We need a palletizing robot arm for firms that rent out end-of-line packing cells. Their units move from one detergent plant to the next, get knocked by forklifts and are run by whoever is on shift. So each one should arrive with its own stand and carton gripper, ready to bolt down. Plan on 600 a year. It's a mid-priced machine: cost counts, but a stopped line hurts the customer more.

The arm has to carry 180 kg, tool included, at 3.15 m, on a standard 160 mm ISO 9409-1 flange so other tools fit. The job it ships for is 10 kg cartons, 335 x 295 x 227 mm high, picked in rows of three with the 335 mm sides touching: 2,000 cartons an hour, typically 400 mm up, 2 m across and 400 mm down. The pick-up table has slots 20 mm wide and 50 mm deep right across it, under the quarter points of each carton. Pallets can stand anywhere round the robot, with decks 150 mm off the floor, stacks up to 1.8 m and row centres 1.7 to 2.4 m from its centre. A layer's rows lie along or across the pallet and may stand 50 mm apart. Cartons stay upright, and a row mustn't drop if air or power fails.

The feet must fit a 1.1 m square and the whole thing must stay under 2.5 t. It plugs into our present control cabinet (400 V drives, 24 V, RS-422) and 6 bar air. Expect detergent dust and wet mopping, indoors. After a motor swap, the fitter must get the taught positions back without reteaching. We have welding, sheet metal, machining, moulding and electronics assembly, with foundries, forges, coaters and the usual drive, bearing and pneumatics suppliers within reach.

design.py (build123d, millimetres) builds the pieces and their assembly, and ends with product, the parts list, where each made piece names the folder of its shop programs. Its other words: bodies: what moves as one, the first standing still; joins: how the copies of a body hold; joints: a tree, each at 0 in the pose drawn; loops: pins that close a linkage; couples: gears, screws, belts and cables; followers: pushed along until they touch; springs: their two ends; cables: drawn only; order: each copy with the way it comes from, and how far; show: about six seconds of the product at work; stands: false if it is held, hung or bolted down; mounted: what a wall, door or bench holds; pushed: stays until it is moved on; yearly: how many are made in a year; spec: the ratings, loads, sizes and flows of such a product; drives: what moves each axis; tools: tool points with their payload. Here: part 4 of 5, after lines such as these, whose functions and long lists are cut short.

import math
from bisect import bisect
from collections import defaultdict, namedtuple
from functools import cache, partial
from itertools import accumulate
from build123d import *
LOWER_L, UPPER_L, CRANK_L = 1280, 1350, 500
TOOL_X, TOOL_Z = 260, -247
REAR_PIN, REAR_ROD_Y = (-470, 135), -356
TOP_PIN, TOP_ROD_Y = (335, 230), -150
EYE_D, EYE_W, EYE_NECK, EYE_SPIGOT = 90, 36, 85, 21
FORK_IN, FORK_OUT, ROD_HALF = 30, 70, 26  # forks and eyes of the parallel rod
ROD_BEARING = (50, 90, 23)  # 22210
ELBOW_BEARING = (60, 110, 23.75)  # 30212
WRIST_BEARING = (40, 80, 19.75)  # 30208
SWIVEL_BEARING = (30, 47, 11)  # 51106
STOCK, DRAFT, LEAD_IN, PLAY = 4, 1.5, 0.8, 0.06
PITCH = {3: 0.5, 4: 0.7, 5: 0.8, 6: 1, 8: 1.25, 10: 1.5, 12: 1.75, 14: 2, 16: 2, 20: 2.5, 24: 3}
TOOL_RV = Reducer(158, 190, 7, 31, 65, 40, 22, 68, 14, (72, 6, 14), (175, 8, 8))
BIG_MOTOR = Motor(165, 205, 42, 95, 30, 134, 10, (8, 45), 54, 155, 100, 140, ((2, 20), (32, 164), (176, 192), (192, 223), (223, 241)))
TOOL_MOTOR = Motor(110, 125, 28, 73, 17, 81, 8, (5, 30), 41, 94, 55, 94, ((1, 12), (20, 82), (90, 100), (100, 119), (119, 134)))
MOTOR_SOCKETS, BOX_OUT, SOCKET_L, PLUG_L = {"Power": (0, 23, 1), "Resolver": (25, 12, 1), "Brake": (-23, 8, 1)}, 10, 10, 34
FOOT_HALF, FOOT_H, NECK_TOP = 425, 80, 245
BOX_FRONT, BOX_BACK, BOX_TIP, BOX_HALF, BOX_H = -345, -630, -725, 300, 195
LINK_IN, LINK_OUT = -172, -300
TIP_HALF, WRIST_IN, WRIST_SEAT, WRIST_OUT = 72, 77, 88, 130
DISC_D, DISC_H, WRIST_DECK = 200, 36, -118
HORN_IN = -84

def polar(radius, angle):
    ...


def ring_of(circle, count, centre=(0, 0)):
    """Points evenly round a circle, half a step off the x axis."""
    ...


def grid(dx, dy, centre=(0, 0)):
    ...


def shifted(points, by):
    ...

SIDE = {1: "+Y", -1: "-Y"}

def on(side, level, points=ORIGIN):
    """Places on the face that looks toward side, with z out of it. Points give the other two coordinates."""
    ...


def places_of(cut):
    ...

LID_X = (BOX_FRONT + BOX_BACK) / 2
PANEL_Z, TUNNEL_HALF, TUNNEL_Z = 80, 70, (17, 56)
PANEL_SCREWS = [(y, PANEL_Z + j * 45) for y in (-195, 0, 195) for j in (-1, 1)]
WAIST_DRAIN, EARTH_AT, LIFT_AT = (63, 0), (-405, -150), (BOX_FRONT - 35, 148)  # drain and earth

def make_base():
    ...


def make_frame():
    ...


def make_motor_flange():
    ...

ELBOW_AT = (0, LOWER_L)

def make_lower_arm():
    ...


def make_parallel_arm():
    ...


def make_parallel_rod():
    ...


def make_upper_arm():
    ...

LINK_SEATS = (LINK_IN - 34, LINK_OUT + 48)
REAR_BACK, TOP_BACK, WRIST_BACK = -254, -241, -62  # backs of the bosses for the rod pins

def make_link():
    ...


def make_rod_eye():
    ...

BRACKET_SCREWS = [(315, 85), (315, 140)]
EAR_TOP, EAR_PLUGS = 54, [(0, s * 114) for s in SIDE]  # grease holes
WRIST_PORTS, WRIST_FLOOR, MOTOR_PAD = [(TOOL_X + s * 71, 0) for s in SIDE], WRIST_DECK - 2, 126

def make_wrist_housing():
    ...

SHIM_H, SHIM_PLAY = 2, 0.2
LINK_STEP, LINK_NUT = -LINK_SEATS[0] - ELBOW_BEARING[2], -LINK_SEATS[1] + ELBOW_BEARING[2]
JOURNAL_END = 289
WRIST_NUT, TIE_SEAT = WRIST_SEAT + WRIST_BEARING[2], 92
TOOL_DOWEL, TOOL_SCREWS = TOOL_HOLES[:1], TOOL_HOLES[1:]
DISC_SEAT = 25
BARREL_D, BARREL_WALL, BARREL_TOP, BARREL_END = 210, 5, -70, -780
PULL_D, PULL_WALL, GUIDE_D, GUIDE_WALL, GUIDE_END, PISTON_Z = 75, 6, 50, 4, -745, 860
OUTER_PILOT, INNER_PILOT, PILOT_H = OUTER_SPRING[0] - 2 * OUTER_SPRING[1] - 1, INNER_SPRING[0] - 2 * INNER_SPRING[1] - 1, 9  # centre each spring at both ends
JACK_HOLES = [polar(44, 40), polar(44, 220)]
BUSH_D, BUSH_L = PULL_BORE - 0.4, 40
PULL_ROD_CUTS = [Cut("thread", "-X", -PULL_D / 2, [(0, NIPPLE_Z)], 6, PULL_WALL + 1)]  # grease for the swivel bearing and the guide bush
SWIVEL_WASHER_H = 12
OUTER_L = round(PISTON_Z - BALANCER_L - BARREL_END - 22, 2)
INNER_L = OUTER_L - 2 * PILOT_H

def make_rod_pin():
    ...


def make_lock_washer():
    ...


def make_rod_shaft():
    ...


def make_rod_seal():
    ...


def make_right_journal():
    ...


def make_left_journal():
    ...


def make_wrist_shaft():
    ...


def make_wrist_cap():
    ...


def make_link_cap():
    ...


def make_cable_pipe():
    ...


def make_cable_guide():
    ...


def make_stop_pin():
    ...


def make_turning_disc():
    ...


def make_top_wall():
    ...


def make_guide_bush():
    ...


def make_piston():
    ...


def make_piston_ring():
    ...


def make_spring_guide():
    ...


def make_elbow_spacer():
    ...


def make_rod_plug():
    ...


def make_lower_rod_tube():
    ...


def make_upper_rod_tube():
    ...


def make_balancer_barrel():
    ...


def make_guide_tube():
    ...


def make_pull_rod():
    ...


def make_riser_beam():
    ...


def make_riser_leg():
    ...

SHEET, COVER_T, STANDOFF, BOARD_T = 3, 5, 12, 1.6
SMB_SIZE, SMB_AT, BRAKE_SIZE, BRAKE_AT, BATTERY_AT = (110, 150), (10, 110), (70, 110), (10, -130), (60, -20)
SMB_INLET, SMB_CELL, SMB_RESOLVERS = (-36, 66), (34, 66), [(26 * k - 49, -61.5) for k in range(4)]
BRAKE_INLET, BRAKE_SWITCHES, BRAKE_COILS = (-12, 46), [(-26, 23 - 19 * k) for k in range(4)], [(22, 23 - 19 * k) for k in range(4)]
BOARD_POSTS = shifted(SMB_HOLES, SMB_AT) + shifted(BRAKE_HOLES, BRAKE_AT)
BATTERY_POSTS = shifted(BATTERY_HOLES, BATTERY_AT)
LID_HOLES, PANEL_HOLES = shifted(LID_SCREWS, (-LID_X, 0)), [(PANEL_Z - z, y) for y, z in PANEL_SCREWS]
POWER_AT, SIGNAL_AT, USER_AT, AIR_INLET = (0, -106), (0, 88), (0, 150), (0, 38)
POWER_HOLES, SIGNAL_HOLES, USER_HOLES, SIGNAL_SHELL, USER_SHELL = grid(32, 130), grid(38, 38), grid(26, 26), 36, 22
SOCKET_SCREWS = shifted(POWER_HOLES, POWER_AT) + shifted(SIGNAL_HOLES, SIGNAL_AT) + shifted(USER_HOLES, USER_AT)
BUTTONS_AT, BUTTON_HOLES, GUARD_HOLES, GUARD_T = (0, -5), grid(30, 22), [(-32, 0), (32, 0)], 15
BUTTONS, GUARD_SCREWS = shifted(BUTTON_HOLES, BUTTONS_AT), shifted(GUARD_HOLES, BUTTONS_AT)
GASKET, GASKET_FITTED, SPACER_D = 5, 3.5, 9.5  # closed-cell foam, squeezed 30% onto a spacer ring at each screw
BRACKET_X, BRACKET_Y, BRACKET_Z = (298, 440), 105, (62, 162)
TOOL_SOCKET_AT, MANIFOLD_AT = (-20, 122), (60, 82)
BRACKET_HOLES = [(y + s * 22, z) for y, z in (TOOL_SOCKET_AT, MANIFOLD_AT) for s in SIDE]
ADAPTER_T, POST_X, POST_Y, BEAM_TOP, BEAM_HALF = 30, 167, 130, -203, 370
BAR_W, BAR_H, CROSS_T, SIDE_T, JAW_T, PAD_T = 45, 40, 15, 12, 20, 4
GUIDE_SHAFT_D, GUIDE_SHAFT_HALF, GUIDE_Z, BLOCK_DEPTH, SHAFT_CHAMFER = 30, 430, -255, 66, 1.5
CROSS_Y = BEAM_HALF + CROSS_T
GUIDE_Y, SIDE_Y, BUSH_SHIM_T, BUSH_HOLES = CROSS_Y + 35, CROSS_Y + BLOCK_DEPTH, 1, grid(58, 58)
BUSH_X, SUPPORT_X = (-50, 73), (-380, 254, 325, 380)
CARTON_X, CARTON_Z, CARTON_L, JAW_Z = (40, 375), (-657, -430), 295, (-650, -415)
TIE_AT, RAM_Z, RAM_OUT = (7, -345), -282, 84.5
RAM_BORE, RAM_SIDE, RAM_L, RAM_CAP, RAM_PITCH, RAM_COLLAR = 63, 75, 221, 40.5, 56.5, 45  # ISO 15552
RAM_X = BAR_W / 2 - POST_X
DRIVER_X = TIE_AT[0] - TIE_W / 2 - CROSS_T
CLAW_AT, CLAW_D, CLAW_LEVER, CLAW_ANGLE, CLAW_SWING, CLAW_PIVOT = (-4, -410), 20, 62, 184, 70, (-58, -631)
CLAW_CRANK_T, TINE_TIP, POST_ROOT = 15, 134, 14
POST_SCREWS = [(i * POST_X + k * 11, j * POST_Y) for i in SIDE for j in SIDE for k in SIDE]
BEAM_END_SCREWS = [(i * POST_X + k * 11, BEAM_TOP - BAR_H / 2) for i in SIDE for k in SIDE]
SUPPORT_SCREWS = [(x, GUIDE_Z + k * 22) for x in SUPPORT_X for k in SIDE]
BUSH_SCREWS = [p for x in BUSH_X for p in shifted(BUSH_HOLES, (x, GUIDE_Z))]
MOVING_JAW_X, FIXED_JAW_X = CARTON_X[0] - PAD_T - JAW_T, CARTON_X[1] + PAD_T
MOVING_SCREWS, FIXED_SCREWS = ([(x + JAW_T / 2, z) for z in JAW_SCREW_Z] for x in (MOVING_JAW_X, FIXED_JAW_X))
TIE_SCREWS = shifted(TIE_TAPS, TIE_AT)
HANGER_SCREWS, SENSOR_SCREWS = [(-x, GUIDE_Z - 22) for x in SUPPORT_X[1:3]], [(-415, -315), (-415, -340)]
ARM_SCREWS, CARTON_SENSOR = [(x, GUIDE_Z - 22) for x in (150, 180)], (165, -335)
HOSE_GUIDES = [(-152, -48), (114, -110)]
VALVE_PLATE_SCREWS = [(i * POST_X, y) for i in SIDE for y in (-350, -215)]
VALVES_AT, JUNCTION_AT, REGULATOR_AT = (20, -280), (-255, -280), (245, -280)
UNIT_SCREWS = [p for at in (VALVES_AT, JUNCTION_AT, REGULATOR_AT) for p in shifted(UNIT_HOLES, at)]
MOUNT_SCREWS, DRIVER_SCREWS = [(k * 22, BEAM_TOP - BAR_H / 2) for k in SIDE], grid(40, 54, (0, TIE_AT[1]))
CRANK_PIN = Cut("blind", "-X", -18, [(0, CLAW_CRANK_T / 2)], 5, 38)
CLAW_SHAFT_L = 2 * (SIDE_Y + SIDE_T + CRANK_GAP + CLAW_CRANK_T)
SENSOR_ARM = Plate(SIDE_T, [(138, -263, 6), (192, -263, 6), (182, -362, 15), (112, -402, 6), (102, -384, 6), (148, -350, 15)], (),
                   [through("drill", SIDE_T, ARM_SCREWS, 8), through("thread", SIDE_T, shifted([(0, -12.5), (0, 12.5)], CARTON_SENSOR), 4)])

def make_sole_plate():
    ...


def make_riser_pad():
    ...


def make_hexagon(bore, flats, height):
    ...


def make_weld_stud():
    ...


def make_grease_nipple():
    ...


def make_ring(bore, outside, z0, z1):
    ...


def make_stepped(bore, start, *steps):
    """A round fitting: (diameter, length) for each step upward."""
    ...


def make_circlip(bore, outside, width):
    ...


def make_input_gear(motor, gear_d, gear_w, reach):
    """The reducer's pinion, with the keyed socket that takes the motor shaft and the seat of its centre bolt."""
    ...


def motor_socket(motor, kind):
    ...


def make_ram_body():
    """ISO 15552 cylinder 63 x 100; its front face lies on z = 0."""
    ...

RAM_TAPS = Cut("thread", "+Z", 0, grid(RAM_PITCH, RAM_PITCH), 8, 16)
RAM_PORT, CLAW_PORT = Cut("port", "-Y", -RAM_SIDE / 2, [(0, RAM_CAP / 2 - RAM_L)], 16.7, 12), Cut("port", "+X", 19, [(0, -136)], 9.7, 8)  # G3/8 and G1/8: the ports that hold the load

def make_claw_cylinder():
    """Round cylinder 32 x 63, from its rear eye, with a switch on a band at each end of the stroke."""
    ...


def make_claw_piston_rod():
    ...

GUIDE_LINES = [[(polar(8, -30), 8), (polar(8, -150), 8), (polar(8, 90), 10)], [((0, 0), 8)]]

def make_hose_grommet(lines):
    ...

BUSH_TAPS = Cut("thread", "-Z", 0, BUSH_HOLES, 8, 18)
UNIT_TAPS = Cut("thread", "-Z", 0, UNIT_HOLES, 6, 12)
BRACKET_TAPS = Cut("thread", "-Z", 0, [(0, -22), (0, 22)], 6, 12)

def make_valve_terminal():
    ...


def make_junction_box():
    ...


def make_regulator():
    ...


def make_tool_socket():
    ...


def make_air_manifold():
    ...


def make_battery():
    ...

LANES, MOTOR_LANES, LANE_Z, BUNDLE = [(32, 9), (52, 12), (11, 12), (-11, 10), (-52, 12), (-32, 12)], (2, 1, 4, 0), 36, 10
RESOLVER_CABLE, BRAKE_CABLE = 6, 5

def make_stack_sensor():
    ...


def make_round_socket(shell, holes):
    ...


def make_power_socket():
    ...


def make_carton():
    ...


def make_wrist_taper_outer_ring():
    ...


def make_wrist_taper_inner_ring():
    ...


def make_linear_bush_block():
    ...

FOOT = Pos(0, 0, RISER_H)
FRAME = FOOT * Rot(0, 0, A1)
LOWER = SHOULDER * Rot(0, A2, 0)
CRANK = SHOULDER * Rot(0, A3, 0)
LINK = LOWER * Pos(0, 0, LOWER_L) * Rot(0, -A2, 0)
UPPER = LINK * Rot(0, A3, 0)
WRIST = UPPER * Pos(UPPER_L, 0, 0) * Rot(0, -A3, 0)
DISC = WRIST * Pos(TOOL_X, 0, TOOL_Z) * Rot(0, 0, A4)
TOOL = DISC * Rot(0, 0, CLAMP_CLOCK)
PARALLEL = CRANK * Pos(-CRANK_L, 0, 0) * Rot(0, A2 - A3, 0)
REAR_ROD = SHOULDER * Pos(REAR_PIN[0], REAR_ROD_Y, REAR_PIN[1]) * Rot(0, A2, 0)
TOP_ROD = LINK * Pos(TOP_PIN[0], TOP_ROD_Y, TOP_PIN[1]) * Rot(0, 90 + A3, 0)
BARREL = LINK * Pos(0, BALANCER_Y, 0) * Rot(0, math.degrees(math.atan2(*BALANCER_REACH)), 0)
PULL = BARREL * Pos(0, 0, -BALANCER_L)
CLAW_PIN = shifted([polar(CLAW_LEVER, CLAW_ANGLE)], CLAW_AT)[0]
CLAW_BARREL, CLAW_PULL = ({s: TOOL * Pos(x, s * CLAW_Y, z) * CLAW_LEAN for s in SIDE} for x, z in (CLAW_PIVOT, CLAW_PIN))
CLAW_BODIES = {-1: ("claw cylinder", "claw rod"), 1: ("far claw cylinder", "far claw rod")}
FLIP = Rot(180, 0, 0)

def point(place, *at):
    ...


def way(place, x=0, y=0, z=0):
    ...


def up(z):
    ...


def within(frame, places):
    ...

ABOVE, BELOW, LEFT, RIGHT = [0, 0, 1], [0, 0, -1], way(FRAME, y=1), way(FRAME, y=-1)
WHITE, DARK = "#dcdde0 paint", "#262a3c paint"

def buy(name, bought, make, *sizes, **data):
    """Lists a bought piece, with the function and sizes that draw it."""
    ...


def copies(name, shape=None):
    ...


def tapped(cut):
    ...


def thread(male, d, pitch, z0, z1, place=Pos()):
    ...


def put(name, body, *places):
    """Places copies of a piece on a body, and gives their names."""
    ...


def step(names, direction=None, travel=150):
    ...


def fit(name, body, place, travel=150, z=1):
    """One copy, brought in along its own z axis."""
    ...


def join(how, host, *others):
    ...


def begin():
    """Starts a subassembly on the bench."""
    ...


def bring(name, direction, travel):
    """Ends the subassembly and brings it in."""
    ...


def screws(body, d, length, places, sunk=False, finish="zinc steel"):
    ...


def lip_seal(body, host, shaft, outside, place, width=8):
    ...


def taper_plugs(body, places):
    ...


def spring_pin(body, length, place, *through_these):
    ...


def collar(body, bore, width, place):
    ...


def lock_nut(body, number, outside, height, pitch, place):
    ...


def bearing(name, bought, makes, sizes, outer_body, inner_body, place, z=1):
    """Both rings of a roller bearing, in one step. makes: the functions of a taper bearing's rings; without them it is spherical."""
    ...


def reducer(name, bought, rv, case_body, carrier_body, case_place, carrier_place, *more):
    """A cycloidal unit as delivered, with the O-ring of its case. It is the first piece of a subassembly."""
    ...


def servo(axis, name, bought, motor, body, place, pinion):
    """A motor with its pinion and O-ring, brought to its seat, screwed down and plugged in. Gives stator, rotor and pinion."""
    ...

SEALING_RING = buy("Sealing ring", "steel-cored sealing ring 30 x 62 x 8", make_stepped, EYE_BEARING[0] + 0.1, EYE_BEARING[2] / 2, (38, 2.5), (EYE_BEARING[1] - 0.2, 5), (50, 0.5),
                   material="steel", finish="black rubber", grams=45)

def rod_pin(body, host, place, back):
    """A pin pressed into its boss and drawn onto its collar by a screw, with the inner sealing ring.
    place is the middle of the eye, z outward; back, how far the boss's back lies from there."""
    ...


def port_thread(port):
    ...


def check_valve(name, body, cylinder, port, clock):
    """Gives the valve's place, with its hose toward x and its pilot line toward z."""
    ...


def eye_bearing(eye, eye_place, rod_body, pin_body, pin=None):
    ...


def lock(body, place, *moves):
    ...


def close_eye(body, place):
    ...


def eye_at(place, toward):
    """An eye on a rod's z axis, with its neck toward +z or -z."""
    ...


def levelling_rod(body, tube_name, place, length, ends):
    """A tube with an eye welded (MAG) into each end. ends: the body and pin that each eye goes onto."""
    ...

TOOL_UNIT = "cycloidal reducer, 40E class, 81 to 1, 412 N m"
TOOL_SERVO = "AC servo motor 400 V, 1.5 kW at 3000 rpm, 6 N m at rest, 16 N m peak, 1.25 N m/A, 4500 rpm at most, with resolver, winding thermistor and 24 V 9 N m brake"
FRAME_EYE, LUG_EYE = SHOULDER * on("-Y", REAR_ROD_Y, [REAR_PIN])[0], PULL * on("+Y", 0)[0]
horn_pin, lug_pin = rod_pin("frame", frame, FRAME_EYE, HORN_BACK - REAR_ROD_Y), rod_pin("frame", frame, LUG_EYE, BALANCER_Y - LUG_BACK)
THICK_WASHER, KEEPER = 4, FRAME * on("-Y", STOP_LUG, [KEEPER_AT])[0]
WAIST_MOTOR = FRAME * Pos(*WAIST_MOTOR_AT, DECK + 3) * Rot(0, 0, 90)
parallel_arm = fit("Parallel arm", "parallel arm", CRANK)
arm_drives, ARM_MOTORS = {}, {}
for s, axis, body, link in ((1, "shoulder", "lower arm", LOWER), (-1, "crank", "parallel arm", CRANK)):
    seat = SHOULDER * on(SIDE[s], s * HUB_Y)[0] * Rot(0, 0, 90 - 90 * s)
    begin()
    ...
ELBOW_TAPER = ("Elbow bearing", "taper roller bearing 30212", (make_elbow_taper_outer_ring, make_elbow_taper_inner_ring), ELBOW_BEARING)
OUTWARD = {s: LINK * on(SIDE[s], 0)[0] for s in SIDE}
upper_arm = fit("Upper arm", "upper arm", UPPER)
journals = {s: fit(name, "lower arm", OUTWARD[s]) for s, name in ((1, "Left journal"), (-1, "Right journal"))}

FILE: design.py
fit(buy("Through rod", "ROD M20x410", make_ring, 0, 20, -410, 0), "lower arm", OUTWARD[-1] * up(JOURNAL_END + 25), 420)
fit(buy("Washer M20", "ISO7089 M20", make_ring, 21, 37, 0, 3), "lower arm", OUTWARD[-1] * up(JOURNAL_END))
fit(buy("Nut M20", "ISO4032 M20", make_hexagon, 20, 30, 18), "lower arm", OUTWARD[-1] * up(JOURNAL_END + 3))

# Parallel rod
FORKS = [("parallel arm", parallel_arm, PARALLEL * on("-Y", 0)[0]), ("upper arm", upper_arm, PARALLEL * on("-Y", 0, [ELBOW_AT])[0])]
buy("Thrust washer", "support washer 50 x 72 x 2, hardened", make_ring, 50.2, 72, FORK_IN - SHIM_PLAY - SHIM_H, FORK_IN - SHIM_PLAY, material="steel", finish="steel", grams=33)
begin()
parallel_rod = fit("Parallel rod", "parallel rod", PARALLEL)
rod_rings = []
for body, host, place in FORKS:
    outer, inner = bearing("Rod bearing", "spherical roller bearing 22210 C3", None, ROD_BEARING, "parallel rod", body, place)
    join("press", parallel_rod, outer)
    rod_rings.append(inner)
    for side in (place, place * FLIP):
        fit("Rod seal", body, side)
        fit("Thrust washer", body, side)
bring("parallel rod", way(CRANK, x=-1), 200)
for (body, host, place), inner in zip(FORKS, rod_rings):
    join("press", fit("Rod shaft", body, place * FLIP, 145), host, inner)
    lock(body, place * up(FORK_OUT), (RIGHT, 20), (way(FRAME, x=-1), 900))

# Wrist and axis 4
TOOL_SEAT = WRIST * Pos(TOOL_X, 0, TOOL_Z + DISC_H)
WRIST_MOTOR = WRIST * Pos(TOOL_X, 0, WRIST_DECK)
begin()
wrist = fit("Wrist housing", "wrist", WRIST)
begin()
reducer("Tool", TOOL_UNIT, TOOL_RV, "wrist", "tool", TOOL_SEAT, DISC * up(DISC_H))
bring("tool reducer", BELOW, 100)
screws("wrist", 8, 40, within(TOOL_SEAT, on("-Z", TOOL_RV.flange_from, ring_of(*TOOL_RV.case_screws[:2]))))
disc = fit("Turning disc", "tool", DISC, 50, -1)
screws("tool", 14, 25, within(DISC, on("-Z", DISC_SEAT, ring_of(*TOOL_RV.output_screws[:2]))))
taper_plugs("wrist", within(WRIST, on("+Z", WRIST_FLOOR, WRIST_PORTS)))
tool_drive = servo("tool", "Tool motor", TOOL_SERVO, TOOL_MOTOR, "wrist", WRIST_MOTOR,
                   buy("Tool reducer pinion", TOOL_UNIT, make_input_gear, TOOL_MOTOR, TOOL_RV.sun, 11, 41, material="steel", finish="steel", grams=80))
bring("wrist", way(WRIST, x=1, z=-1), 250)
for s in SIDE:
    place = WRIST * on(SIDE[s], 0)[0]
    shaft = fit("Wrist shaft", "upper arm", place)
    lip_seal("wrist", wrist, 50, 68, place * up(WRIST_IN + 1))
    cup, cone = bearing("Wrist bearing", "taper roller bearing 30208", (make_wrist_taper_outer_ring, make_wrist_taper_inner_ring), WRIST_BEARING,
                        "wrist", "upper arm", place * up(WRIST_SEAT))
    lock_nut("upper arm", 8, 58, 9, 1.5, place * up(WRIST_NUT))
    join("press", shaft, upper_arm, cone)
    join("press", wrist, cup)
screws("upper arm", 12, 200, within(WRIST, on("-Y", -TIE_SEAT)))  # ties the two shafts together against their shoulders
fit(buy("Nut M12", "ISO4032 M12", make_hexagon, 12, 18, 10.8), "upper arm", WRIST * on("+Y", TIE_SEAT)[0], 60)
join("press", wrist, *[fit("Wrist cap", "wrist", WRIST * on(SIDE[s], s * WRIST_OUT)[0]) for s in SIDE])
step(put(buy("Set screw", "ISO4026 M6x10", make_ring, 0, 6, -10, 0), "wrist", *within(WRIST, on("+Z", EAR_TOP - 2, EAR_PLUGS))), ABOVE, 15)

# Levelling linkage
WRIST_EYE, LINK_TOP_EYE = WRIST * on("-Y", TOP_ROD_Y, [TOP_PIN])[0], LINK * on("+Y", TOP_ROD_Y, [TOP_PIN])[0]
LINK_REAR_EYE = LINK * on("-Y", REAR_ROD_Y, [REAR_PIN])[0]
top_rings = levelling_rod("upper rod", "Upper rod tube", TOP_ROD, UPPER_L, [("link",), ("wrist", rod_pin("wrist", wrist, WRIST_EYE, WRIST_BACK - TOP_ROD_Y))])
close_eye("wrist", WRIST_EYE)
begin()
link = fit("Link", "link", LINK)
join("press", rod_pin("link", link, LINK_TOP_EYE, TOP_ROD_Y - TOP_BACK), top_rings[0])
rear_pin = rod_pin("link", link, LINK_REAR_EYE, REAR_BACK - REAR_ROD_Y)
link_rings = [bearing(*ELBOW_TAPER, "link", "lower arm", OUTWARD[1] * up(LINK_SEATS[0]))]
lip_seal("link", link, 80, ELBOW_BEARING[1], OUTWARD[1] * up(LINK_IN - 10), 10)
bring("link", RIGHT, 200)
link_rings.append(bearing(*ELBOW_TAPER, "link", "lower arm", OUTWARD[-1] * up(-LINK_SEATS[1])))
for cup, cone in link_rings:
    join("press", link, cup)
    join("press", journals[-1], cone)
lock_nut("lower arm", 12, 80, 11, 2, OUTWARD[-1] * up(LINK_NUT))
join("press", link, fit("Link cap", "link", OUTWARD[-1] * up(-LINK_OUT)))
close_eye("link", LINK_TOP_EYE)
levelling_rod("lower rod", "Lower rod tube", REAR_ROD, LOWER_L, [("frame", horn_pin), ("link", rear_pin)])
close_eye("frame", FRAME_EYE)
close_eye("link", LINK_REAR_EYE)

# Balancer, MAG welded. The top wall is welded to the empty barrel, whose bore is then gauged. Springs and end wall are threaded onto the rod,
# go in with it, and are held down in a press for the closing weld.
JOURNAL_EYE = BARREL * on("+Y", 0)[0]
fit(SEALING_RING, "lower arm", JOURNAL_EYE * FLIP, 50, -1)
begin()
top_wall = fit("Top wall", "balancer", BARREL)
step(put(buy("Set screw M12x12", "ISO4026 M12x12", make_ring, 0, 12, -12, 0), "balancer", *within(BARREL, on("+Z", -EYE_NECK, JACK_HOLES))), way(BARREL, z=1), 45)
top_eye = step(put("Rod eye", "balancer", eye_at(BARREL, -1)), way(BARREL, z=1), 50)[0]
guide_tube = fit("Guide tube", "balancer", BARREL * up(GUIDE_END), 50, -1)
guide_bush = fit("Guide bush", "balancer", BARREL, 60, -1)
spring_pin("balancer", 60, BARREL * on("+Y", 30, [(0, GUIDE_END + BUSH_L / 2)])[0], guide_tube, guide_bush)
barrel = fit("Balancer barrel", "balancer", BARREL * up(BARREL_END + 10), 720, -1)
join("weld", top_wall, top_eye, guide_tube, barrel)
begin()
pull_rod = fit("Pull rod", "balancer rod", PULL * up(EYE_NECK + 10))
piston = fit("Piston", "balancer rod", PULL)  # welded in its bore
join("weld", pull_rod, piston, fit("Rod plug", "balancer rod", PULL, 50, -1))
join("press", piston, fit("Piston ring", "balancer rod", PULL, 40))
fit("Spring guide", "balancer rod", PULL, 800, -1)  # the inner spring presses it against the piston
SPRING_SEAT = BARREL * up(BARREL_END + 22)
SPRING_PLACES = [("Outer spring", SPRING_SEAT, OUTER_L), ("Inner spring", SPRING_SEAT * up(PILOT_H), INNER_L)]
springs = step([put(name, "balancer", seat)[0] for name, seat, length in SPRING_PLACES], way(BARREL, z=-1), 800)
end_wall = fit("End wall", "balancer", BARREL, 200, -1)
fit("Guide ring", "balancer", BARREL, 200, -1)
fit(buy("Retaining ring", "retaining ring for bores, 92 x 3", make_circlip, 84, 95.4, 3, material="spring steel", finish="blackened steel", grams=40, flexible=True), "balancer", BARREL * up(BARREL_END + 4.1), 200, -1)
swivel_eye = step(put("Swivel eye", "balancer rod", eye_at(PULL, 1)), way(PULL, z=-1), 50)[0]
fit(buy("Swivel bearing", "thrust ball bearing 51106, 30 x 47 x 11, 43 kN at rest", make_ring, *SWIVEL_BEARING[:2], 0, SWIVEL_BEARING[2], material="bearing steel 100Cr6", finish="ground steel", grams=63),
    "balancer rod", PULL * up(EYE_NECK + 10), 900)
fit("Swivel washer", "balancer rod", PULL, 900)
screws("balancer rod", 16, 35, [PULL * up(EYE_NECK + EYE_SPIGOT + SWIVEL_WASHER_H)])
buy("Grease nipple", "grease nipple DIN 71412 A M6", make_grease_nipple, material="steel", finish="zinc steel", grams=3, threads=thread(True, 6, 1, 0, -5.5))
fit("Grease nipple", "balancer rod", PULL * up(EYE_NECK + 10) * places_of(PULL_ROD_CUTS[0])[0], 20)
bring("pull rod", way(PULL, z=-1), 700)
join("weld", barrel, end_wall)
eye_bearing(swivel_eye, eye_at(PULL, 1), "balancer rod", "frame", lug_pin)
eye_bearing(top_eye, eye_at(BARREL, -1), "balancer", "lower arm", journals[1])
bring("balancer", LEFT, 100)
close_eye("frame", LUG_EYE)
close_eye("lower arm", JOURNAL_EYE)

# Connector plate, and the lid with both boards and the battery under it
PANEL = FOOT * Pos(BOX_BACK - GASKET_FITTED, 0, PANEL_Z) * Rot(0, -90, 0)
fit("Panel gasket", "base", PANEL * up(-GASKET_FITTED))
buy("Spacer ring", "spacer ring 6.4 x 9.5 x 3.5", make_ring, 6.4, SPACER_D, -GASKET_FITTED, 0, material="steel", finish="zinc steel", grams=1)
step(put("Spacer ring", "base", *within(PANEL, on("+Z", 0, PANEL_HOLES))), way(PANEL, z=1), 20)
begin()
fit("Connector plate", "base", PANEL)
for name, bought, at, grams, *shape in (("Power socket", "heavy-duty bulkhead connector size 24B, 12 poles and earth, IP67, 690 V 70 A", POWER_AT, 420, make_power_socket),
                                        ("Signal socket", "keyed flange socket, shell 36, 12 poles, IP67, 50 V 7 A", SIGNAL_AT, 110, make_round_socket, SIGNAL_SHELL, SIGNAL_HOLES),
                                        ("User socket", "keyed flange socket, shell 22, 19 poles, IP67, 50 V 5 A", USER_AT, 50, make_round_socket, USER_SHELL, USER_HOLES)):
    fit(buy(name, bought, *shape, material="aluminium", finish="aluminium", grams=grams), "base", PANEL * Pos(*at, COVER_T), 40)
screws("base", 4, 10, within(PANEL, on("+Z", COVER_T + 4, SOCKET_SCREWS)))  # the thread locker seals these holes
buy("Brake button", "sealed panel push button M7x0.75, 24 V 3 A", make_stepped, 0, -14, (7, 14), (11.5, 2), (5, 6), material="brass", finish="black plastic", grams=5, threads=thread(True, 7, 0.75, 0, -14))
step(put("Brake button", "base", *within(PANEL, on("+Z", COVER_T, BUTTONS))), way(PANEL, z=1), 30)
buy("Panel nut", "panel nut M7x0.75", make_hexagon, 7, 10, 2.5, material="brass", finish="nickel", grams=1, threads=thread(False, 7, 0.75, 0, 2.5))
step(put("Panel nut", "base", *within(PANEL, on("-Z", 0, BUTTONS))), way(PANEL, z=-1), 30)
fit("Button guard", "base", PANEL * Pos(*BUTTONS_AT, COVER_T), 30)
screws("base", 4, 20, within(PANEL, on("+Z", COVER_T + GUARD_T, GUARD_SCREWS)))
buy("Air inlet", "bulkhead push-in fitting 12 mm, M20x1.5", make_stepped, 12.2, -22, (20, 22), (26, 8), (20, 12), material="brass", finish="nickel", grams=60, threads=thread(True, 20, 1.5, 0, -22))
fit("Air inlet", "base", PANEL * Pos(*AIR_INLET, COVER_T), 40)
fit(buy("Air inlet nut", "hex lock nut M20x1.5", make_hexagon, 20, 24, 3, material="brass", finish="nickel", grams=5, threads=thread(False, 20, 1.5, 0, 3)), "base", PANEL * Pos(*AIR_INLET, -3), 40, -1)
bring("connector plate", way(PANEL, z=1), 150)
screws("base", 6, 16, within(FOOT, on("-X", BOX_BACK - GASKET_FITTED - COVER_T, PANEL_SCREWS)))
LID = FOOT * Pos(LID_X, 0, BOX_H - 3 + GASKET_FITTED)
fit(buy("Earth lug", "ring lug M6 for 4 mm2, with toothed washer", make_ring, 6.4, 12, 0, 1.5, material="copper", finish="tin", grams=1), "base", FOOT * Pos(*EARTH_AT, FOOT_H))
screws("base", 6, 12, [FOOT * Pos(*EARTH_AT, FOOT_H + 1.5)])
fit("Lid gasket", "base", LID * up(-GASKET_FITTED), 50)
step(put("Spacer ring", "base", *within(LID, on("+Z", 0, LID_HOLES))), ABOVE, 20)
begin()
lid = fit("Base lid", "base", LID)
buy("Standoff", "tapped weld stud ISO 13918 IT, M3, 6 x 12", make_weld_stud, material="steel", finish="copper", grams=2, threads=thread(False, 3, 0.5, 4, STANDOFF))
buy("Battery", "lithium battery pack 3.6 V 17 Ah in holder, with protection and keyed plug", make_battery, material="plastic", finish="black plastic", grams=130)
join("weld", lid, *step(put("Standoff", "base", *within(LID, on("-Z", 0, BOARD_POSTS + BATTERY_POSTS))), BELOW, 30))  # stud welded, so that no hole passes the gasket
fit("Battery", "base", LID * Pos(*BATTERY_AT, -STANDOFF), 30, -1)
screws("base", 3, 16, within(LID, on("-Z", -STANDOFF - 10, BATTERY_POSTS)))
SMB, BRAKE = (LID * Pos(*at, -STANDOFF) * FLIP for at in (SMB_AT, BRAKE_AT))
step(put("Measurement board", "base", SMB) + put("Brake board", "base", BRAKE), BELOW, 50)
screws("base", 3, 6, within(LID, on("-Z", -STANDOFF - BOARD_T, BOARD_POSTS)))
bring("lid", ABOVE, 50)
screws("base", 6, 16, within(LID, on("+Z", COVER_T, LID_HOLES)))

# Hose bracket on the wrist
begin()
fit("Hose bracket", "wrist", WRIST)
buy("Tool socket", "heavy-duty connector size 6B, 24 poles, 24 V, with hood", make_tool_socket, material="aluminium", finish="light grey paint", grams=380, threads=tapped(BRACKET_TAPS))
buy("Air manifold", "air distributor block, three 8 mm swivel push-in outlets", make_air_manifold, material="aluminium", finish="aluminium", grams=420, threads=tapped(BRACKET_TAPS))
step([put(name, "wrist", WRIST * on("+X", BRACKET_X[1], [at])[0])[0] for name, at in (("Tool socket", TOOL_SOCKET_AT), ("Air manifold", MANIFOLD_AT))], way(WRIST, x=1), 30)
screws("wrist", 6, 16, within(WRIST, on("-X", BRACKET_X[1] - COVER_T, BRACKET_HOLES)))
bring("hose bracket", LEFT, 200)
screws("wrist", 8, 16, within(WRIST, on("+Y", HORN_IN + COVER_T, BRACKET_SCREWS)))

# Carton clamp: the frame
FRONT_VIEW, END_VIEW = Rot(90, 0, 0), Location(Plane.YZ)  # plates stand up across y or across x
join("press", disc, fit(buy("Tool dowel", "ISO2338 12x30", make_ring, 0, 12, 0, 30), "tool", DISC * Pos(*TOOL_DOWEL[0], -14), 40, -1))
begin()
adapter = fit("Adapter plate", "tool", TOOL * up(-ADAPTER_T))
fit("Centring ring", "tool", TOOL)
for place, lines in zip(within(TOOL, on("+Z", 0, HOSE_GUIDES)), GUIDE_LINES):
    guide = fit("Hose guide", "tool", place, 50)
    grommet = buy(f"Hose grommet {len(lines)}", f"split strain relief grommet 32 x 26, {len(lines)} way", make_hose_grommet, lines, material="rubber EPDM", finish="black rubber", grams=22)
    join("press", guide, adapter, fit(grommet, "tool", place, 50))
step(put("Clamp post", "tool", *within(TOOL, on("+Z", BEAM_TOP, grid(2 * POST_X, 2 * POST_Y)))), BELOW)
screws("tool", 8, 45, within(TOOL, on("+Z", 0, POST_SCREWS)))
LONG_BEAMS = {s: TOOL * Pos(s * POST_X, BEAM_HALF, BEAM_TOP - BAR_H / 2) * FRONT_VIEW for s in SIDE}
step(put("Long beam", "tool", LONG_BEAMS[-1]), BELOW)
RAM = TOOL * on("+X", RAM_X, [(0, RAM_Z)])[0]
RAM_NAME = "ISO air cylinder 63 x 100, magnetic piston with two switches, 1870 N at 6 bar"
ram = step(put(buy("Ram body", RAM_NAME, make_ram_body, material="aluminium", finish=DARK, grams=1630, threads=tapped(RAM_TAPS) + port_thread(RAM_PORT)), "tool", RAM)
           + put(buy("Ram rod", RAM_NAME, make_stepped, 0, RAM_CAP - RAM_L + 0.1, (RAM_BORE - 0.2, 39.8), (20, 177.6), (16, 32), material="steel", finish="chrome", grams=670, threads=thread(True, 16, 1.5, 37, 69)), "jaw", RAM * up(RAM_OUT)),
           [-1, 0, 0], 250)
RAM_CHECK = check_valve("Ram check valve", "tool", RAM, RAM_PORT, 180)
fit("Ram mount", "tool", TOOL * Pos(RAM_X, 0, 0) * END_VIEW, 170)
screws("tool", 8, 25, within(TOOL, on("+X", RAM_X + SIDE_T, grid(RAM_PITCH, RAM_PITCH, (0, RAM_Z)) + MOUNT_SCREWS)))
begin()
fit("Tie bar", "jaw", TOOL * Pos(TIE_AT[0], SIDE_Y, TIE_AT[1]) * FRONT_VIEW)
fit("Jaw driver", "jaw", TOOL * Pos(DRIVER_X, 0, 0) * END_VIEW, 50, -1)
screws("jaw", 8, 30, within(TOOL, on("-X", DRIVER_X, DRIVER_SCREWS)))
bring("tie bar", [1, 0, 0], 60)
fit(buy("Ram nut", "ISO4032 M16x1.5", make_hexagon, 16, 24, 14.8), "jaw", RAM * up(DRIVER_X + CROSS_T - RAM_X), 30)
step(put("Long beam", "tool", LONG_BEAMS[1]), BELOW)
screws("tool", 8, 55, within(TOOL, on("-Z", BEAM_TOP - BAR_H, POST_SCREWS)))

# its guides: the grip puts 1900 N on each bush, once the jaw has stopped
buy("Linear bush", "housed linear ball bush 30, block 78 x 72 x 59.5, 1570 N running, 2740 N at rest", make_linear_bush_block, material="aluminium", finish="aluminium", grams=740, threads=tapped(BUSH_TAPS))
for s in SIDE:
    side = SIDE[s]
    step(put("Cross beam", "tool", TOOL * Rot(0, 0, 90 + 90 * s) * Pos(0, -BEAM_HALF, 0) * FRONT_VIEW), [0, s, 0])
    screws("tool", 8, 30, within(TOOL, on(side, s * CROSS_Y, BEAM_END_SCREWS)), sunk=True)
    step(put("Shaft support", "tool", *within(TOOL, on(side, s * CROSS_Y, [(x, GUIDE_Z) for x in SUPPORT_X]))), [0, s, 0])
    screws("tool", 8, 80, within(TOOL, on(side, s * SIDE_Y, SUPPORT_SCREWS[:2])))
    bush_seats = [TOOL * p * Rot(0, 0, 90) for p in on(SIDE[-s], s * SIDE_Y, [(x, GUIDE_Z) for x in BUSH_X])]
    step(put("Linear bush", "jaw", *[seat * up(BUSH_SHIM_T) for seat in bush_seats]), [0, s, 0])
    line = TOOL * on("+X", 0, [(s * GUIDE_Y, GUIDE_Z)])[0]
    fit("Guide shaft", "tool", line * up(-GUIDE_SHAFT_HALF), 900)
    for end in (line, line * FLIP):
        collar("tool", GUIDE_SHAFT_D, 16, end * up(SUPPORT_X[-1] + 15))
    step(put("Bush shim", "jaw", *bush_seats), [0, s, 0], 30)

# its jaws, and the claw that swings under the cartons
for body, x, pad_x, s in (("tool", FIXED_JAW_X, CARTON_X[1], -1), ("jaw", MOVING_JAW_X, CARTON_X[0] - PAD_T, 1)):
    begin()
    plate = fit("Jaw plate", body, TOOL * Pos(x, 0, 0) * END_VIEW)
    join("glue", plate, fit("Jaw pad", body, TOOL * Pos(pad_x, 0, 0) * END_VIEW, 30, s))
    bring(f"{body} plate", BELOW, 100)
CLAW = TOOL * on("-Y", 0, [CLAW_AT])[0]
begin()
claw_shaft = fit("Claw shaft", "claw", CLAW * Rot(0, 0, CLAW_ANGLE) * up(-CLAW_SHAFT_L / 2))
tines = [fit("Tine", "claw", CLAW * up((k - 2.5) * CARTON_L / 2 - 4), 900) for k in range(6)]
join("weld", claw_shaft, *tines)
bring("claw", BELOW, 100)
buy("Claw bush", "flanged composite bush 20 x 23 x 12", make_stepped, CLAW_D + PLAY, 0, (CLAW_D + 3, SIDE_T), (30, 0.9), material="bronze", finish="bronze", grams=12)
for s in SIDE:
    side, place = SIDE[s], TOOL * Pos(0, s * (SIDE_Y + SIDE_T / 2) + SIDE_T / 2, 0) * FRONT_VIEW
    step(put("Fixed cheek", "tool", place), [0, s, 0])
    screws("tool", 8, 90, within(TOOL, on(side, s * (SIDE_Y + SIDE_T), SUPPORT_SCREWS[2:])))
    screws("tool", 8, 30, within(TOOL, on(side, s * (SIDE_Y + SIDE_T), FIXED_SCREWS)))
    carriage = step(put("Carriage", "jaw", place), [0, s, 0])[0]
    screws("jaw", 8, 25, within(TOOL, on(side, s * (SIDE_Y + SIDE_T), BUSH_SCREWS + TIE_SCREWS)))
    screws("jaw", 8, 30, within(TOOL, on(side, s * (SIDE_Y + SIDE_T), MOVING_SCREWS)))
    join("press", carriage, fit("Claw bush", "jaw", TOOL * on(side, s * SIDE_Y, [CLAW_AT])[0], 50))
CLAW_RAM_NAME = "round air cylinder 32 x 63 with rod eye, magnetic piston and two switches, 483 N out and 415 N in at 6 bar"
buy("Claw cylinder", CLAW_RAM_NAME, make_claw_cylinder, material="stainless steel", finish="stainless steel", grams=370, threads=port_thread(CLAW_PORT))
buy("Claw piston rod", CLAW_RAM_NAME, make_claw_piston_rod, material="steel", finish="chrome", grams=240)
buy("Shoulder screw", "shoulder screw 10 x 16, M8, ISO 7379", make_stepped, 0, -13, (8, 13), (10, 16), (16, 7), material="steel", finish="blackened steel", grams=24, threads=thread(True, 8, PITCH[8], 0, -13))
claw_rams, CLAW_CHECK = {}, {}
for s, (barrel_body, rod_body) in CLAW_BODIES.items():
    end = CLAW * Rot(0, 0, CLAW_ANGLE) * up(-s * (CLAW_SHAFT_L - CLAW_CRANK_T) / 2 - CLAW_CRANK_T / 2)
    spring_pin("claw", 36, end * places_of(CRANK_PIN)[0], fit("Claw crank", "claw", end, 40, -s), claw_shaft)
    post = TOOL * on(SIDE[s], s * (SIDE_Y + SIDE_T), [CLAW_PIVOT])[0]
    fit("Pivot post", "jaw", post, 30)
    fit("Washer M8", "jaw", post * FLIP * up(SIDE_T), 30)
    screws("jaw", 8, 16, [post * FLIP * up(SIDE_T + THICK_WASHER)])
    claw_rams[s] = step(put("Claw cylinder", barrel_body, CLAW_BARREL[s]) + put("Claw piston rod", rod_body, CLAW_PULL[s]), [0, s, 0], 50)
    CLAW_CHECK[s] = check_valve("Claw check valve", barrel_body, CLAW_BARREL[s], CLAW_PORT, 0)
    for body, at in (("jaw", CLAW_PIVOT), ("claw", CLAW_PIN)):
        fit("Shoulder screw", body, TOOL * on(SIDE[s], s * CLAW_SHAFT_L / 2, [at])[0], 50)

# its valves, the hose hanger with the sensor that looks down for the top of the stack, and the arm with the one that sees the cartons
begin()
fit("Valve plate", "tool", TOOL * up(BEAM_TOP))
for name, bought, make, at, finish, grams in (("Valve terminal", "valve terminal, two bistable 5/2 valves with separate supplies, 24 V 2 W", make_valve_terminal, VALVES_AT, "aluminium", 1900),
                                              ("Junction box", "sensor and valve junction box, 24 V, IP67", make_junction_box, JUNCTION_AT, "light grey plastic", 450),
                                              ("Regulator", "air regulator G3/8 with gauge and pressure switch", make_regulator, REGULATOR_AT, "#2f9be0 plastic", 520)):
    fit(buy(name, bought, make, material="aluminium", finish=finish, grams=grams, threads=tapped(UNIT_TAPS)), "tool", TOOL * Pos(*at, BEAM_TOP + SHEET))
screws("tool", 6, 12, within(TOOL, on("-Z", BEAM_TOP, UNIT_SCREWS)))
bring("valve plate", ABOVE, 250)
screws("tool", 6, 12, within(TOOL, on("+Z", BEAM_TOP + SHEET, VALVE_PLATE_SCREWS)))
HANGER = TOOL * Pos(0, SIDE_T - BEAM_HALF, 0) * FRONT_VIEW
fit("Hose hanger", "tool", HANGER, 30, -1)
screws("tool", 8, 25, within(HANGER, on("-Z", 0, HANGER_SCREWS)))
fit(buy("Stack sensor", "photoelectric sensor 24 V, PNP, 1 m range", make_stack_sensor, material="plastic", finish="grey plastic", grams=70), "tool", HANGER * Pos(SENSOR_SCREWS[0][0], SENSOR_SCREWS[0][1] - 12.5, SIDE_T), 40)
screws("tool", 4, 30, within(HANGER, on("+Z", SIDE_T + 22, SENSOR_SCREWS)))
fit("Sensor arm", "tool", HANGER, 30, -1)
screws("tool", 8, 25, within(HANGER, on("-Z", 0, ARM_SCREWS)))
fit("Stack sensor", "tool", HANGER * Pos(*CARTON_SENSOR, -22), 40, -1)
screws("tool", 4, 30, within(HANGER, on("-Z", -22, SENSOR_ARM.holes[1].points)))
bring("carton clamp", BELOW, 100)
screws("tool", 12, 45, within(DISC, on("-Z", -ADAPTER_T, TOOL_SCREWS)))
buy("Carton", "carton of detergent 335 x 295 x 227", make_carton, material="card", finish="#d9b8a0 paint", grams=10000, prop=True)
step(put("Carton", "tool", *[TOOL * Pos(0, k * (CARTON_L + 1), 0) for k in (-1, 0, 1)]), [0, -1, 0], 1000)


# ---------------------------------------------------------------- harness

def stations(body, place, *points):
    return [(body, place, p) for p in points]


def cable(d, finish, route, aside=(0, 0, 0)):
    """A cable through the stations, laid a little aside of them where it runs in a bundle."""
    spots = [Vector(point(place * Pos(*aside) if 1 < k < len(route) - 2 else place, *p)) for k, (body, place, p) in enumerate(route)]
    legs = [(b - a).normalized() for a, b in zip(spots, spots[1:])]
    ways = [(a + b).normalized() for a, b in zip(legs[:1] + legs, legs + legs[-1:])]
    return {"d": d, "finish": finish, "through": [[station[0], list(spot), list(heading)] for station, spot, heading in zip(route, spots, ways)]}


def plugged(board, pin, along, out=45):
    """Straight out of a plug on a board."""
    return stations("base", board, (pin[0] + along, pin[1], BOARD_T + 1), (pin[0] + along, pin[1], out))


def through_waist(k):
    """Under the base and up the cable pipe, in the k-th of six lanes."""
    (x, y), lane = polar(23, 60 * k + 30), LANES[k][0]
    tunnel = [(along, lane, LANE_Z) for along in (-455, -432, -412, -380)]
    return stations("base", FOOT, *tunnel, (-250, lane, 30), (-80, 0.7 * lane, 50), (x, y, 180), (x, y, 300)) + stations("frame", FRAME, (x, y, 485))


def along_arms(y):
    """Strapped to the holders in frame, lower arm and upper arm; the wave in the lower arm is the elbow's slack."""
    return (stations("frame", FRAME, (70, y, 550), (220, y - 15, 485), (350, y - 15, 462), (435, y - 25, 545))
            + stations("lower arm", LOWER, (135, y - 30, -110), (70, y - 15, 40), (20, y + 74, 315), (105, y + 40, 540), (-5, y - 20, 710), (80, y - 20, 880), (-25, y - 15, 1080),
                       (15, y - 20, 1160), (115, y - 15, 1185))
            + stations("upper arm", UPPER, (200, y, -15), (250, y, 90), (420, y - 30, 130), (600, y - 35, 118), (900, y, 60), (1090, y, 26), (1195, y, 55), (1290, y, 100))
            + stations("wrist", WRIST, (50, y + 10, 95), (115, y + 25, 35), (180, y + 40, 85)))


def to_arm_motor(s):
    return stations("frame", FRAME, (60, s * 55, 550), (200, s * 85, 520), (300, s * 175, 497), (315, s * 290, 502), (312, s * 400, 495), (302, s * 520, 530))


def into_plug(body, place, motor, kind):
    return stations(body, place * motor_socket(motor, kind), (0, 0, PLUG_L + 25), (0, 0, PLUG_L))


COIL_D = 30

def spiral_line(finish, start, coil, guide, lane, *onward):
    """A self-retracting spiral hose or cable from the wrist's bracket to its grommet in the adapter plate, and on to the clamp.
    Both tails are gripped. Wound round the wrist at either end of axis 4, the coil stretches by 520, to 3.5 times its length at most; it is rated for 4."""
    at, d = GUIDE_LINES[guide][lane]
    x, y = shifted([at], HOSE_GUIDES[guide])[0]
    turns = stations("wrist", WRIST, *coil[:-1]) + stations("tool", WRIST, coil[-1])
    return [cable(d, finish, stations("wrist", WRIST, *start) + turns + stations("tool", TOOL, (x, y, 26), (x, y, 6), (x, y, -22), (x, y, -45), *onward)), cable(COIL_D, finish, turns)]


def to_claw_cylinder(s, lane):
    """From the valve plate in a loop to the moving jaw; a branch runs along the tie bar to the far cylinder."""
    tee, z = (-170, -484 - 7 * lane, -400), TIE_AT[1] - 8 * lane
    if s < 0:
        return stations("tool", TOOL, (-200, -440 - 7 * lane, -170), (-258, -475 - 7 * lane, -280)) + stations("jaw", TOOL, tee)
    across = [(-22, -340, z), (-14, -260, z), (-16, -130, z), (-38, -35, z)]
    return stations("jaw", TOOL, tee, (-80, -430, z), *across, *[(x, -y, z) for x, y, z in across[::-1]], (-80, 430, z), (-130, 480, z - 70))


MOTOR_ROUTES = [
    ("black rubber", stations("frame", FRAME, (-70, 28, 535), (-200, 50, 520), (-300, 120, 570), (-320, 165, 650)), ("frame", WAIST_MOTOR, BIG_MOTOR)),
    *[("light grey rubber", to_arm_motor(s), ("frame", ARM_MOTORS[s], BIG_MOTOR)) for s in SIDE],
    ("black rubber", along_arms(14) + stations("wrist", WRIST, (215, 120, 115), (250, 172, 70)), ("wrist", WRIST_MOTOR, TOOL_MOTOR)),
]
BLUE = "#1f86d8 plastic"
inside_base = lambda *points: stations("base", FOOT, *points)
on_panel = lambda at, depth, dx=0, dy=0: stations("base", PANEL, (at[0] + dx, at[1] + dy, -depth))
on_wrist = lambda *points: stations("wrist", WRIST, *points)
on_tool = lambda *points: stations("tool", TOOL, *points)

# Rails, all from the cabinet, whose two stop channels open the motor contactors and the brake release line:
#   power socket: four inverter outputs, 400 V, against 330 V from a motor at full speed; axes 1 to 3 take 24 A (60 A peak) on 4 x 4 mm2,
#     axis 4 takes 5 A (13 A peak) on 4 x 1.5 mm2; each fourth core earths its motor, and the base has its own earth screw
#   signal socket: 24 V 3 A and the release line to the brake board (two 4 A fuses), which feeds the four brakes (0.75 A each, axis 4 0.4 A) on 2 x 0.34 mm2;
#     24 V 0.4 A and RS-422 to the measurement board (1 A fuse), which reads each motor on four screened pairs, three for the resolver and one for the
#     winding's thermistor; without the 24 V it pulses the resolvers from its 3.6 V battery and goes on counting
#   user socket: 24 V 2 A and I/O on 18 x 0.34 mm2 through the tool socket to the junction box. 15 poles are taken: supply 2, valve coils 4,
#     switches of the jaw 2 and of the claw 4, pressure switch, stack and carton sensors. The row is set down only when both claw cylinders report open
#   air inlet: 6 bar through the manifold to the claw's valve and the pilot air, and at 5.8 bar through the regulator to the jaw's valve;
#     the valves are bistable, and a pilot-operated check valve on each cylinder keeps jaw and claw shut if the air fails
# The leads to the boards hang in loops, so that the lid can be lifted to unplug them.
CABLES = []
for k, (lane, (finish, route, motor)) in enumerate(zip(MOTOR_LANES, MOTOR_ROUTES)):
    run = {kind: through_waist(lane) + route + into_plug(*motor, kind) for kind in MOTOR_SOCKETS}
    CABLES += [cable(LANES[lane][1], finish, on_panel(POWER_AT, 21, 0, 22 * k - 28) + inside_base((-555, -122 + 20 * k, 65), (-505, -60 + 18 * k, 46)) + run["Power"]),
               cable(RESOLVER_CABLE, finish, plugged(SMB, SMB_RESOLVERS[k], 10) + inside_base((-520, 235, 60 + 7 * k), (-585, 170, 20 + 7 * k), (-530, 60, 30 + 7 * k)) + run["Resolver"], (BUNDLE, 0, BUNDLE)),
               cable(BRAKE_CABLE, finish, plugged(BRAKE, BRAKE_COILS[k], 1.2) + inside_base((-480, -235, 75 + 6 * k), (-550, -200, 34 + 6 * k), (-510, -80, 34 + 6 * k)) + run["Brake"], (-BUNDLE, 0, -BUNDLE))]
CABLES += [
    cable(4, "#9acd32 rubber", on_panel(POWER_AT, 21, 0, -48) + inside_base((-540, -145, 95), (-450, -150, 88), (EARTH_AT[0] - 6, EARTH_AT[1], FOOT_H + 2))),  # earth
    cable(6, "grey rubber", plugged(SMB, SMB_INLET, 6.2) + inside_base((-470, 100, 100), (-510, 140, 90), (-560, 75, 88)) + on_panel(SIGNAL_AT, 21, 4, 6)),
    cable(6, "grey rubber", plugged(BRAKE, BRAKE_INLET, 4) + inside_base((-530, -215, 105), (-560, -160, 108), (-560, 20, 100)) + on_panel(SIGNAL_AT, 21, 4, -6)),
    *[cable(2, finish, plugged(SMB, SMB_CELL, 2.5 * k, 24) + inside_base((-434 + 3 * k, 28, 148), (-430 + 3 * k, 11, 158))) for k, finish in enumerate(("red rubber", "black rubber"))],
    *[cable(2, finish, plugged(BRAKE, at, 2.5 * k) + inside_base((-470, y - 60 + 3 * k, 95), (-490, y + 3 * k, 72), (-570, y + 3 * k, 80)) + on_panel((x, y), 11, 0, 3 * k - 1.5))
      for at, (x, y) in zip(BRAKE_SWITCHES, BUTTONS) for k, finish in enumerate(("red rubber", "grey rubber"))],
    cable(10, "black rubber", on_panel(USER_AT, 21) + inside_base((-550, 110, 65), (-500, 30, 46)) + through_waist(3) + along_arms(-1) + on_wrist((260, 0, 185), (400, -20, 222), (465, -20, 205), (480, -20, 154))),
    cable(12, BLUE, on_panel(AIR_INLET, 19) + inside_base((-550, 8, 72), (-500, -20, 48)) + through_waist(5) + along_arms(-17) + on_wrist((260, 40, 165), (385, 60, 212), (452, 60, 185), (458, 60, 102))),
    cable(40, "black rubber", along_arms(9)[7:23]),  # woven sleeve round the cables, from the lower arm's holder over the elbow and the wrist's pivot
    *spiral_line(BLUE, [(458, 83, 12)], [(464, 84, -14), (488, 76, -100), (440, 36, -194)], 1, 0, (122, -120, -115), (145, -220, -155), (180, -272, -164), (217, -280, -165)),
    *spiral_line(BLUE, [(458, 37, 12), (458, 33, -12)], [(452, 0, -38), (395, -125, -84), (320, -158, -122), (232, -156, -174)], 0, 0, (-90, -70, -112), (55, -110, -125), (84, -195, -158), (84, -240, -160)),
    *spiral_line(BLUE, [(458, 60, 12), (463, 57, -22)], [(478, 18, -58), (416, -140, -106), (326, -184, -144), (226, -186, -188)], 0, 1, (-95, -85, -124), (70, -125, -137), (104, -195, -158), (104, -240, -160)),
    *spiral_line("dark grey rubber", [(484, -64, 122), (474, -118, 104), (420, -148, 55)], [(385, -150, 20), (290, -148, -80), (212, -146, -148)], 0, 2, (-185, -70, -92), (-215, -170, -92), (-240, -268, -100), (-255, -280, -146)),
    cable(8, BLUE, on_tool((217, -295, -185), (170, -295, -186), (125, -295, -186))),
    cable(8, BLUE, on_tool((8, -220, -150), (-10, -160, -165), (-85, -110, -215), (-120, -90, -272), (-160, -68, RAM_Z), (RAM_X - RAM_CAP / 2, -RAM_SIDE / 2, RAM_Z))),
    cable(8, BLUE, on_tool((-6, -220, -150), (-40, -150, -165), (-150, -70, -170), (-300, -52, -175)) + stations("tool", RAM_CHECK, (55, 0, 14), (26, 0, 14))),
    cable(4, BLUE, on_tool((-120, -90, -272), (-240, -120, -280)) + stations("tool", RAM_CHECK, (0, 0, 60), (0, 0, 38))),  # pilot line, teed off the opening hose
    cable(6, "yellow rubber", on_tool((-205, -280, -175), (-150, -290, -150), (-82, -280, -140))),
    cable(5, "yellow rubber", on_tool((-230, -320, -146), (-190, -330, -105), (60, -355, -110), (170, -335, -115), (217, -305, -145))),
    cable(5, "yellow rubber", on_tool((-255, -215, -175), (-258, -120, -170), (-255, -25, -205), (-255, -12, RAM_Z + 35))),
    cable(5, "yellow rubber", on_tool((-305, -300, -180), (-380, -320, -190), (-440, -375, -225), (-420, -381, -305))),
    cable(5, "yellow rubber", on_tool((-230, -215, -185), (-120, -175, -192), (120, -175, -192), (255, -190, -205), (300, -280, -300), (240, -340, -330), (181, -347, -325))),
]
for s, (body, rod_body) in CLAW_BODIES.items():
    on_barrel, on_check = partial(stations, body, CLAW_BARREL[s]), partial(stations, body, CLAW_CHECK[s])
    lines = [(6, "grey plastic", on_tool((30, -340, -150), (-10, -385, -150)), on_check((45, 0, 18), (26, 0, 14))),
             (6, "grey plastic", on_tool((46, -340, -150), (6, -385, -150)), on_barrel((84, 0, -120), (54, 0, -36), (19, 0, -27))),
             (4, "grey rubber", on_tool((-225, -345, -175), (-205, -390, -160)), on_barrel((72, 0, -130), (48, 0, -104), (25, 0, -102)))]  # to the switches
    CABLES += [cable(d, finish, (source if s < 0 else []) + to_claw_cylinder(s, lane) + end) for lane, (d, finish, source, end) in enumerate(lines)]
    CABLES += [cable(4, "grey plastic", on_barrel((94, 0, -175)) + on_check((4, 0, 55), (0, 0, 38))), cable(3, "grey rubber", on_barrel((22, 0, -98), (22, 0, -64)))]  # pilot line, and from switch to switch


# ---------------------------------------------------------------- joints

def hinge(name, on_body, moves, place, axis=LEFT, **more):
    return {"name": name, "type": "hinge", "on": on_body, "moves": moves, "at": point(place), "axis": axis, **more}


def about(limits, pose):
    return [limits[0] - pose, limits[1] - pose]


def gearing(follows, drive, ratio, *between):
    return {"follows": follows, "drive": drive, "ratio": ratio, "between": list(between), "unit": True}


if __name__ == "__main__":
    assembly = Compound(children=[
        *copies("Riser pad", make_riser_pad()),  # Riser pad
        *copies("Riser leg", make_riser_leg()),  # Riser leg
        *copies("Riser beam", make_riser_beam()),  # Riser beam
        *copies("Levelling screw"),  # Levelling screw
        *copies("Sole plate", make_sole_plate()),  # Sole plate
        *copies("Screw M16x60"),  # Screw M16x60
        *copies("Guide sleeve"),  # Guide sleeve
        *copies("Base", make_base()),  # Base
        *copies("Cable grommet"),  # Cable grommet
        *copies("Taper plug"),  # Taper plug
        *copies("Bolt M24x140"),  # Bolt M24x140
        *copies("O ring 150"),  # O ring 150
        *copies("Frame", make_frame()),  # Frame
        *copies("Cable holder"),  # Cable holder
        *copies("Screw M6x35"),  # Screw M6x35
        *copies("Rod pin", make_rod_pin()),  # Rod pin
        *copies("Countersunk screw M12x40"),  # Countersunk screw M12x40
        *copies("Sealing ring"),  # Sealing ring
        *copies("Waist reducer centre gear"),  # Waist reducer centre gear
        *copies("Waist reducer case"),  # Waist reducer case
        *copies("Waist reducer carrier"),  # Waist reducer carrier
        *copies("Waist reducer disc"),  # Waist reducer disc
        *copies("Waist reducer eccentric"),  # Waist reducer eccentric
        *copies("Waist reducer main bearing"),  # Waist reducer main bearing
        *copies("O ring 380.6"),  # O ring 380.6
        *copies("Screw M12x80"),  # Screw M12x80
        *copies("Stop pin", make_stop_pin()),  # Stop pin
        *copies("Stop pin shim"),  # Stop pin shim
        *copies("Stop pin axle"),  # Stop pin axle
        *copies("Washer M8"),  # Washer M8
        *copies("Screw M8x16"),  # Screw M8x16
        *copies("Stop sleeve"),  # Stop sleeve
        *copies("Cable pipe", make_cable_pipe()),  # Cable pipe
        *copies("Shaft seal 100"),  # Shaft seal 100
        *copies("Cable guide", make_cable_guide()),  # Cable guide
        *copies("Set screw M6x12"),  # Set screw M6x12
        *copies("Main motor rotor"),  # Main motor rotor
        *copies("Main motor stator"),  # Main motor stator
        *copies("Main motor housing"),  # Main motor housing
        *copies("Main motor cover"),  # Main motor cover
        *copies("Main motor front bearing"),  # Main motor front bearing
        *copies("Main motor rear bearing"),  # Main motor rear bearing
        *copies("Main motor brake"),  # Main motor brake
        *copies("Main motor resolver"),  # Main motor resolver
        *copies("O ring 89.5"),  # O ring 89.5
        *copies("Waist reducer pinion"),  # Waist reducer pinion
        *copies("Screw M8x45"),  # Screw M8x45
        *copies("Screw M10x30"),  # Screw M10x30
        *copies("Power plug"),  # Power plug
        *copies("Resolver plug"),  # Resolver plug
        *copies("Brake plug"),  # Brake plug
        *copies("Lower arm", make_lower_arm()),  # Lower arm
        *copies("Screw M6x40"),  # Screw M6x40
        *copies("Damper"),  # Damper
        *copies("Screw M8x20"),  # Screw M8x20
        *copies("Fold damper"),  # Fold damper
        *copies("Hub bearing outer ring"),  # Hub bearing outer ring
        *copies("Hub bearing inner ring"),  # Hub bearing inner ring
        *copies("Shaft seal 230"),  # Shaft seal 230
        *copies("Parallel arm", make_parallel_arm()),  # Parallel arm
        *copies("Arm reducer case"),  # Arm reducer case
        *copies("Arm reducer carrier"),  # Arm reducer carrier
        *copies("Arm reducer disc"),  # Arm reducer disc
        *copies("Arm reducer eccentric"),  # Arm reducer eccentric
        *copies("Arm reducer main bearing"),  # Arm reducer main bearing
        *copies("O ring 318.6"),  # O ring 318.6
        *copies("Screw M16x50"),  # Screw M16x50
        *copies("Motor flange", make_motor_flange()),  # Motor flange
        *copies("Screw M12x90"),  # Screw M12x90
        *copies("Oil plug"),  # Oil plug
        *copies("Arm reducer pinion"),  # Arm reducer pinion
        *copies("Upper arm", make_upper_arm()),  # Upper arm
        *copies("Elbow spacer", make_elbow_spacer()),  # Elbow spacer
        *copies("Elbow bearing outer ring"),  # Elbow bearing outer ring
        *copies("Elbow bearing inner ring"),  # Elbow bearing inner ring
        *copies("Shaft seal 90"),  # Shaft seal 90
        *copies("Left journal", make_left_journal()),  # Left journal
        *copies("Right journal", make_right_journal()),  # Right journal
        *copies("Lock nut KM18"),  # Lock nut KM18
        *copies("Through rod"),  # Through rod
        *copies("Washer M20"),  # Washer M20
        *copies("Nut M20"),  # Nut M20
        *copies("Parallel rod", make_parallel_rod()),  # Parallel rod
        *copies("Rod bearing outer ring"),  # Rod bearing outer ring
        *copies("Rod bearing inner ring"),  # Rod bearing inner ring
        *copies("Rod seal", make_rod_seal()),  # Rod seal
        *copies("Thrust washer"),  # Thrust washer
        *copies("Rod shaft", make_rod_shaft()),  # Rod shaft
        *copies("Lock washer", make_lock_washer()),  # Lock washer
        *copies("Countersunk screw M12x25"),  # Countersunk screw M12x25
        *copies("Wrist housing", make_wrist_housing()),  # Wrist housing
        *copies("Tool reducer case"),  # Tool reducer case
        *copies("Tool reducer carrier"),  # Tool reducer carrier
        *copies("Tool reducer disc"),  # Tool reducer disc
        *copies("Tool reducer eccentric"),  # Tool reducer eccentric
        *copies("Tool reducer main bearing"),  # Tool reducer main bearing
        *copies("O ring 151.6"),  # O ring 151.6
        *copies("Screw M8x40"),  # Screw M8x40
        *copies("Turning disc", make_turning_disc()),  # Turning disc
        *copies("Screw M14x25"),  # Screw M14x25
        *copies("Tool motor rotor"),  # Tool motor rotor
        *copies("Tool motor stator"),  # Tool motor stator
        *copies("Tool motor housing"),  # Tool motor housing
        *copies("Tool motor cover"),  # Tool motor cover
        *copies("Tool motor front bearing"),  # Tool motor front bearing
        *copies("Tool motor rear bearing"),  # Tool motor rear bearing
        *copies("Tool motor brake"),  # Tool motor brake
        *copies("Tool motor resolver"),  # Tool motor resolver
        *copies("O ring 67.5"),  # O ring 67.5
        *copies("Tool reducer pinion"),  # Tool reducer pinion
        *copies("Screw M5x30"),  # Screw M5x30
        *copies("Screw M8x30"),  # Screw M8x30
        *copies("Wrist shaft", make_wrist_shaft()),  # Wrist shaft
        *copies("Shaft seal 50"),  # Shaft seal 50
        *copies("Wrist bearing outer ring"),  # Wrist bearing outer ring
        *copies("Wrist bearing inner ring"),  # Wrist bearing inner ring
        *copies("Lock nut KM8"),  # Lock nut KM8
        *copies("Screw M12x200"),  # Screw M12x200
        *copies("Nut M12"),  # Nut M12
        *copies("Wrist cap", make_wrist_cap()),  # Wrist cap
        *copies("Set screw"),  # Set screw
        *copies("Upper rod tube", make_upper_rod_tube()),  # Upper rod tube
        *copies("Rod eye", make_rod_eye()),  # Rod eye
        *copies("Eye bearing outer ring"),  # Eye bearing outer ring
        *copies("Eye bearing inner ring"),  # Eye bearing inner ring
        *copies("Link", make_link()),  # Link
        *copies("Countersunk screw M12x50"),  # Countersunk screw M12x50
        *copies("Shaft seal 80"),  # Shaft seal 80
        *copies("Lock nut KM12"),  # Lock nut KM12
        *copies("Link cap", make_link_cap()),  # Link cap
        *copies("Lower rod tube", make_lower_rod_tube()),  # Lower rod tube
        *copies("Top wall", make_top_wall()),  # Top wall
        *copies("Set screw M12x12"),  # Set screw M12x12
        *copies("Guide tube", make_guide_tube()),  # Guide tube
        *copies("Guide bush", make_guide_bush()),  # Guide bush
        *copies("Spring pin 60"),  # Spring pin 60
        *copies("Balancer barrel", make_balancer_barrel()),  # Balancer barrel
        *copies("Pull rod", make_pull_rod()),  # Pull rod
        *copies("Piston", make_piston()),  # Piston
        *copies("Rod plug", make_rod_plug()),  # Rod plug
        *copies("Piston ring", make_piston_ring()),  # Piston ring
        *copies("Spring guide", make_spring_guide()),  # Spring guide
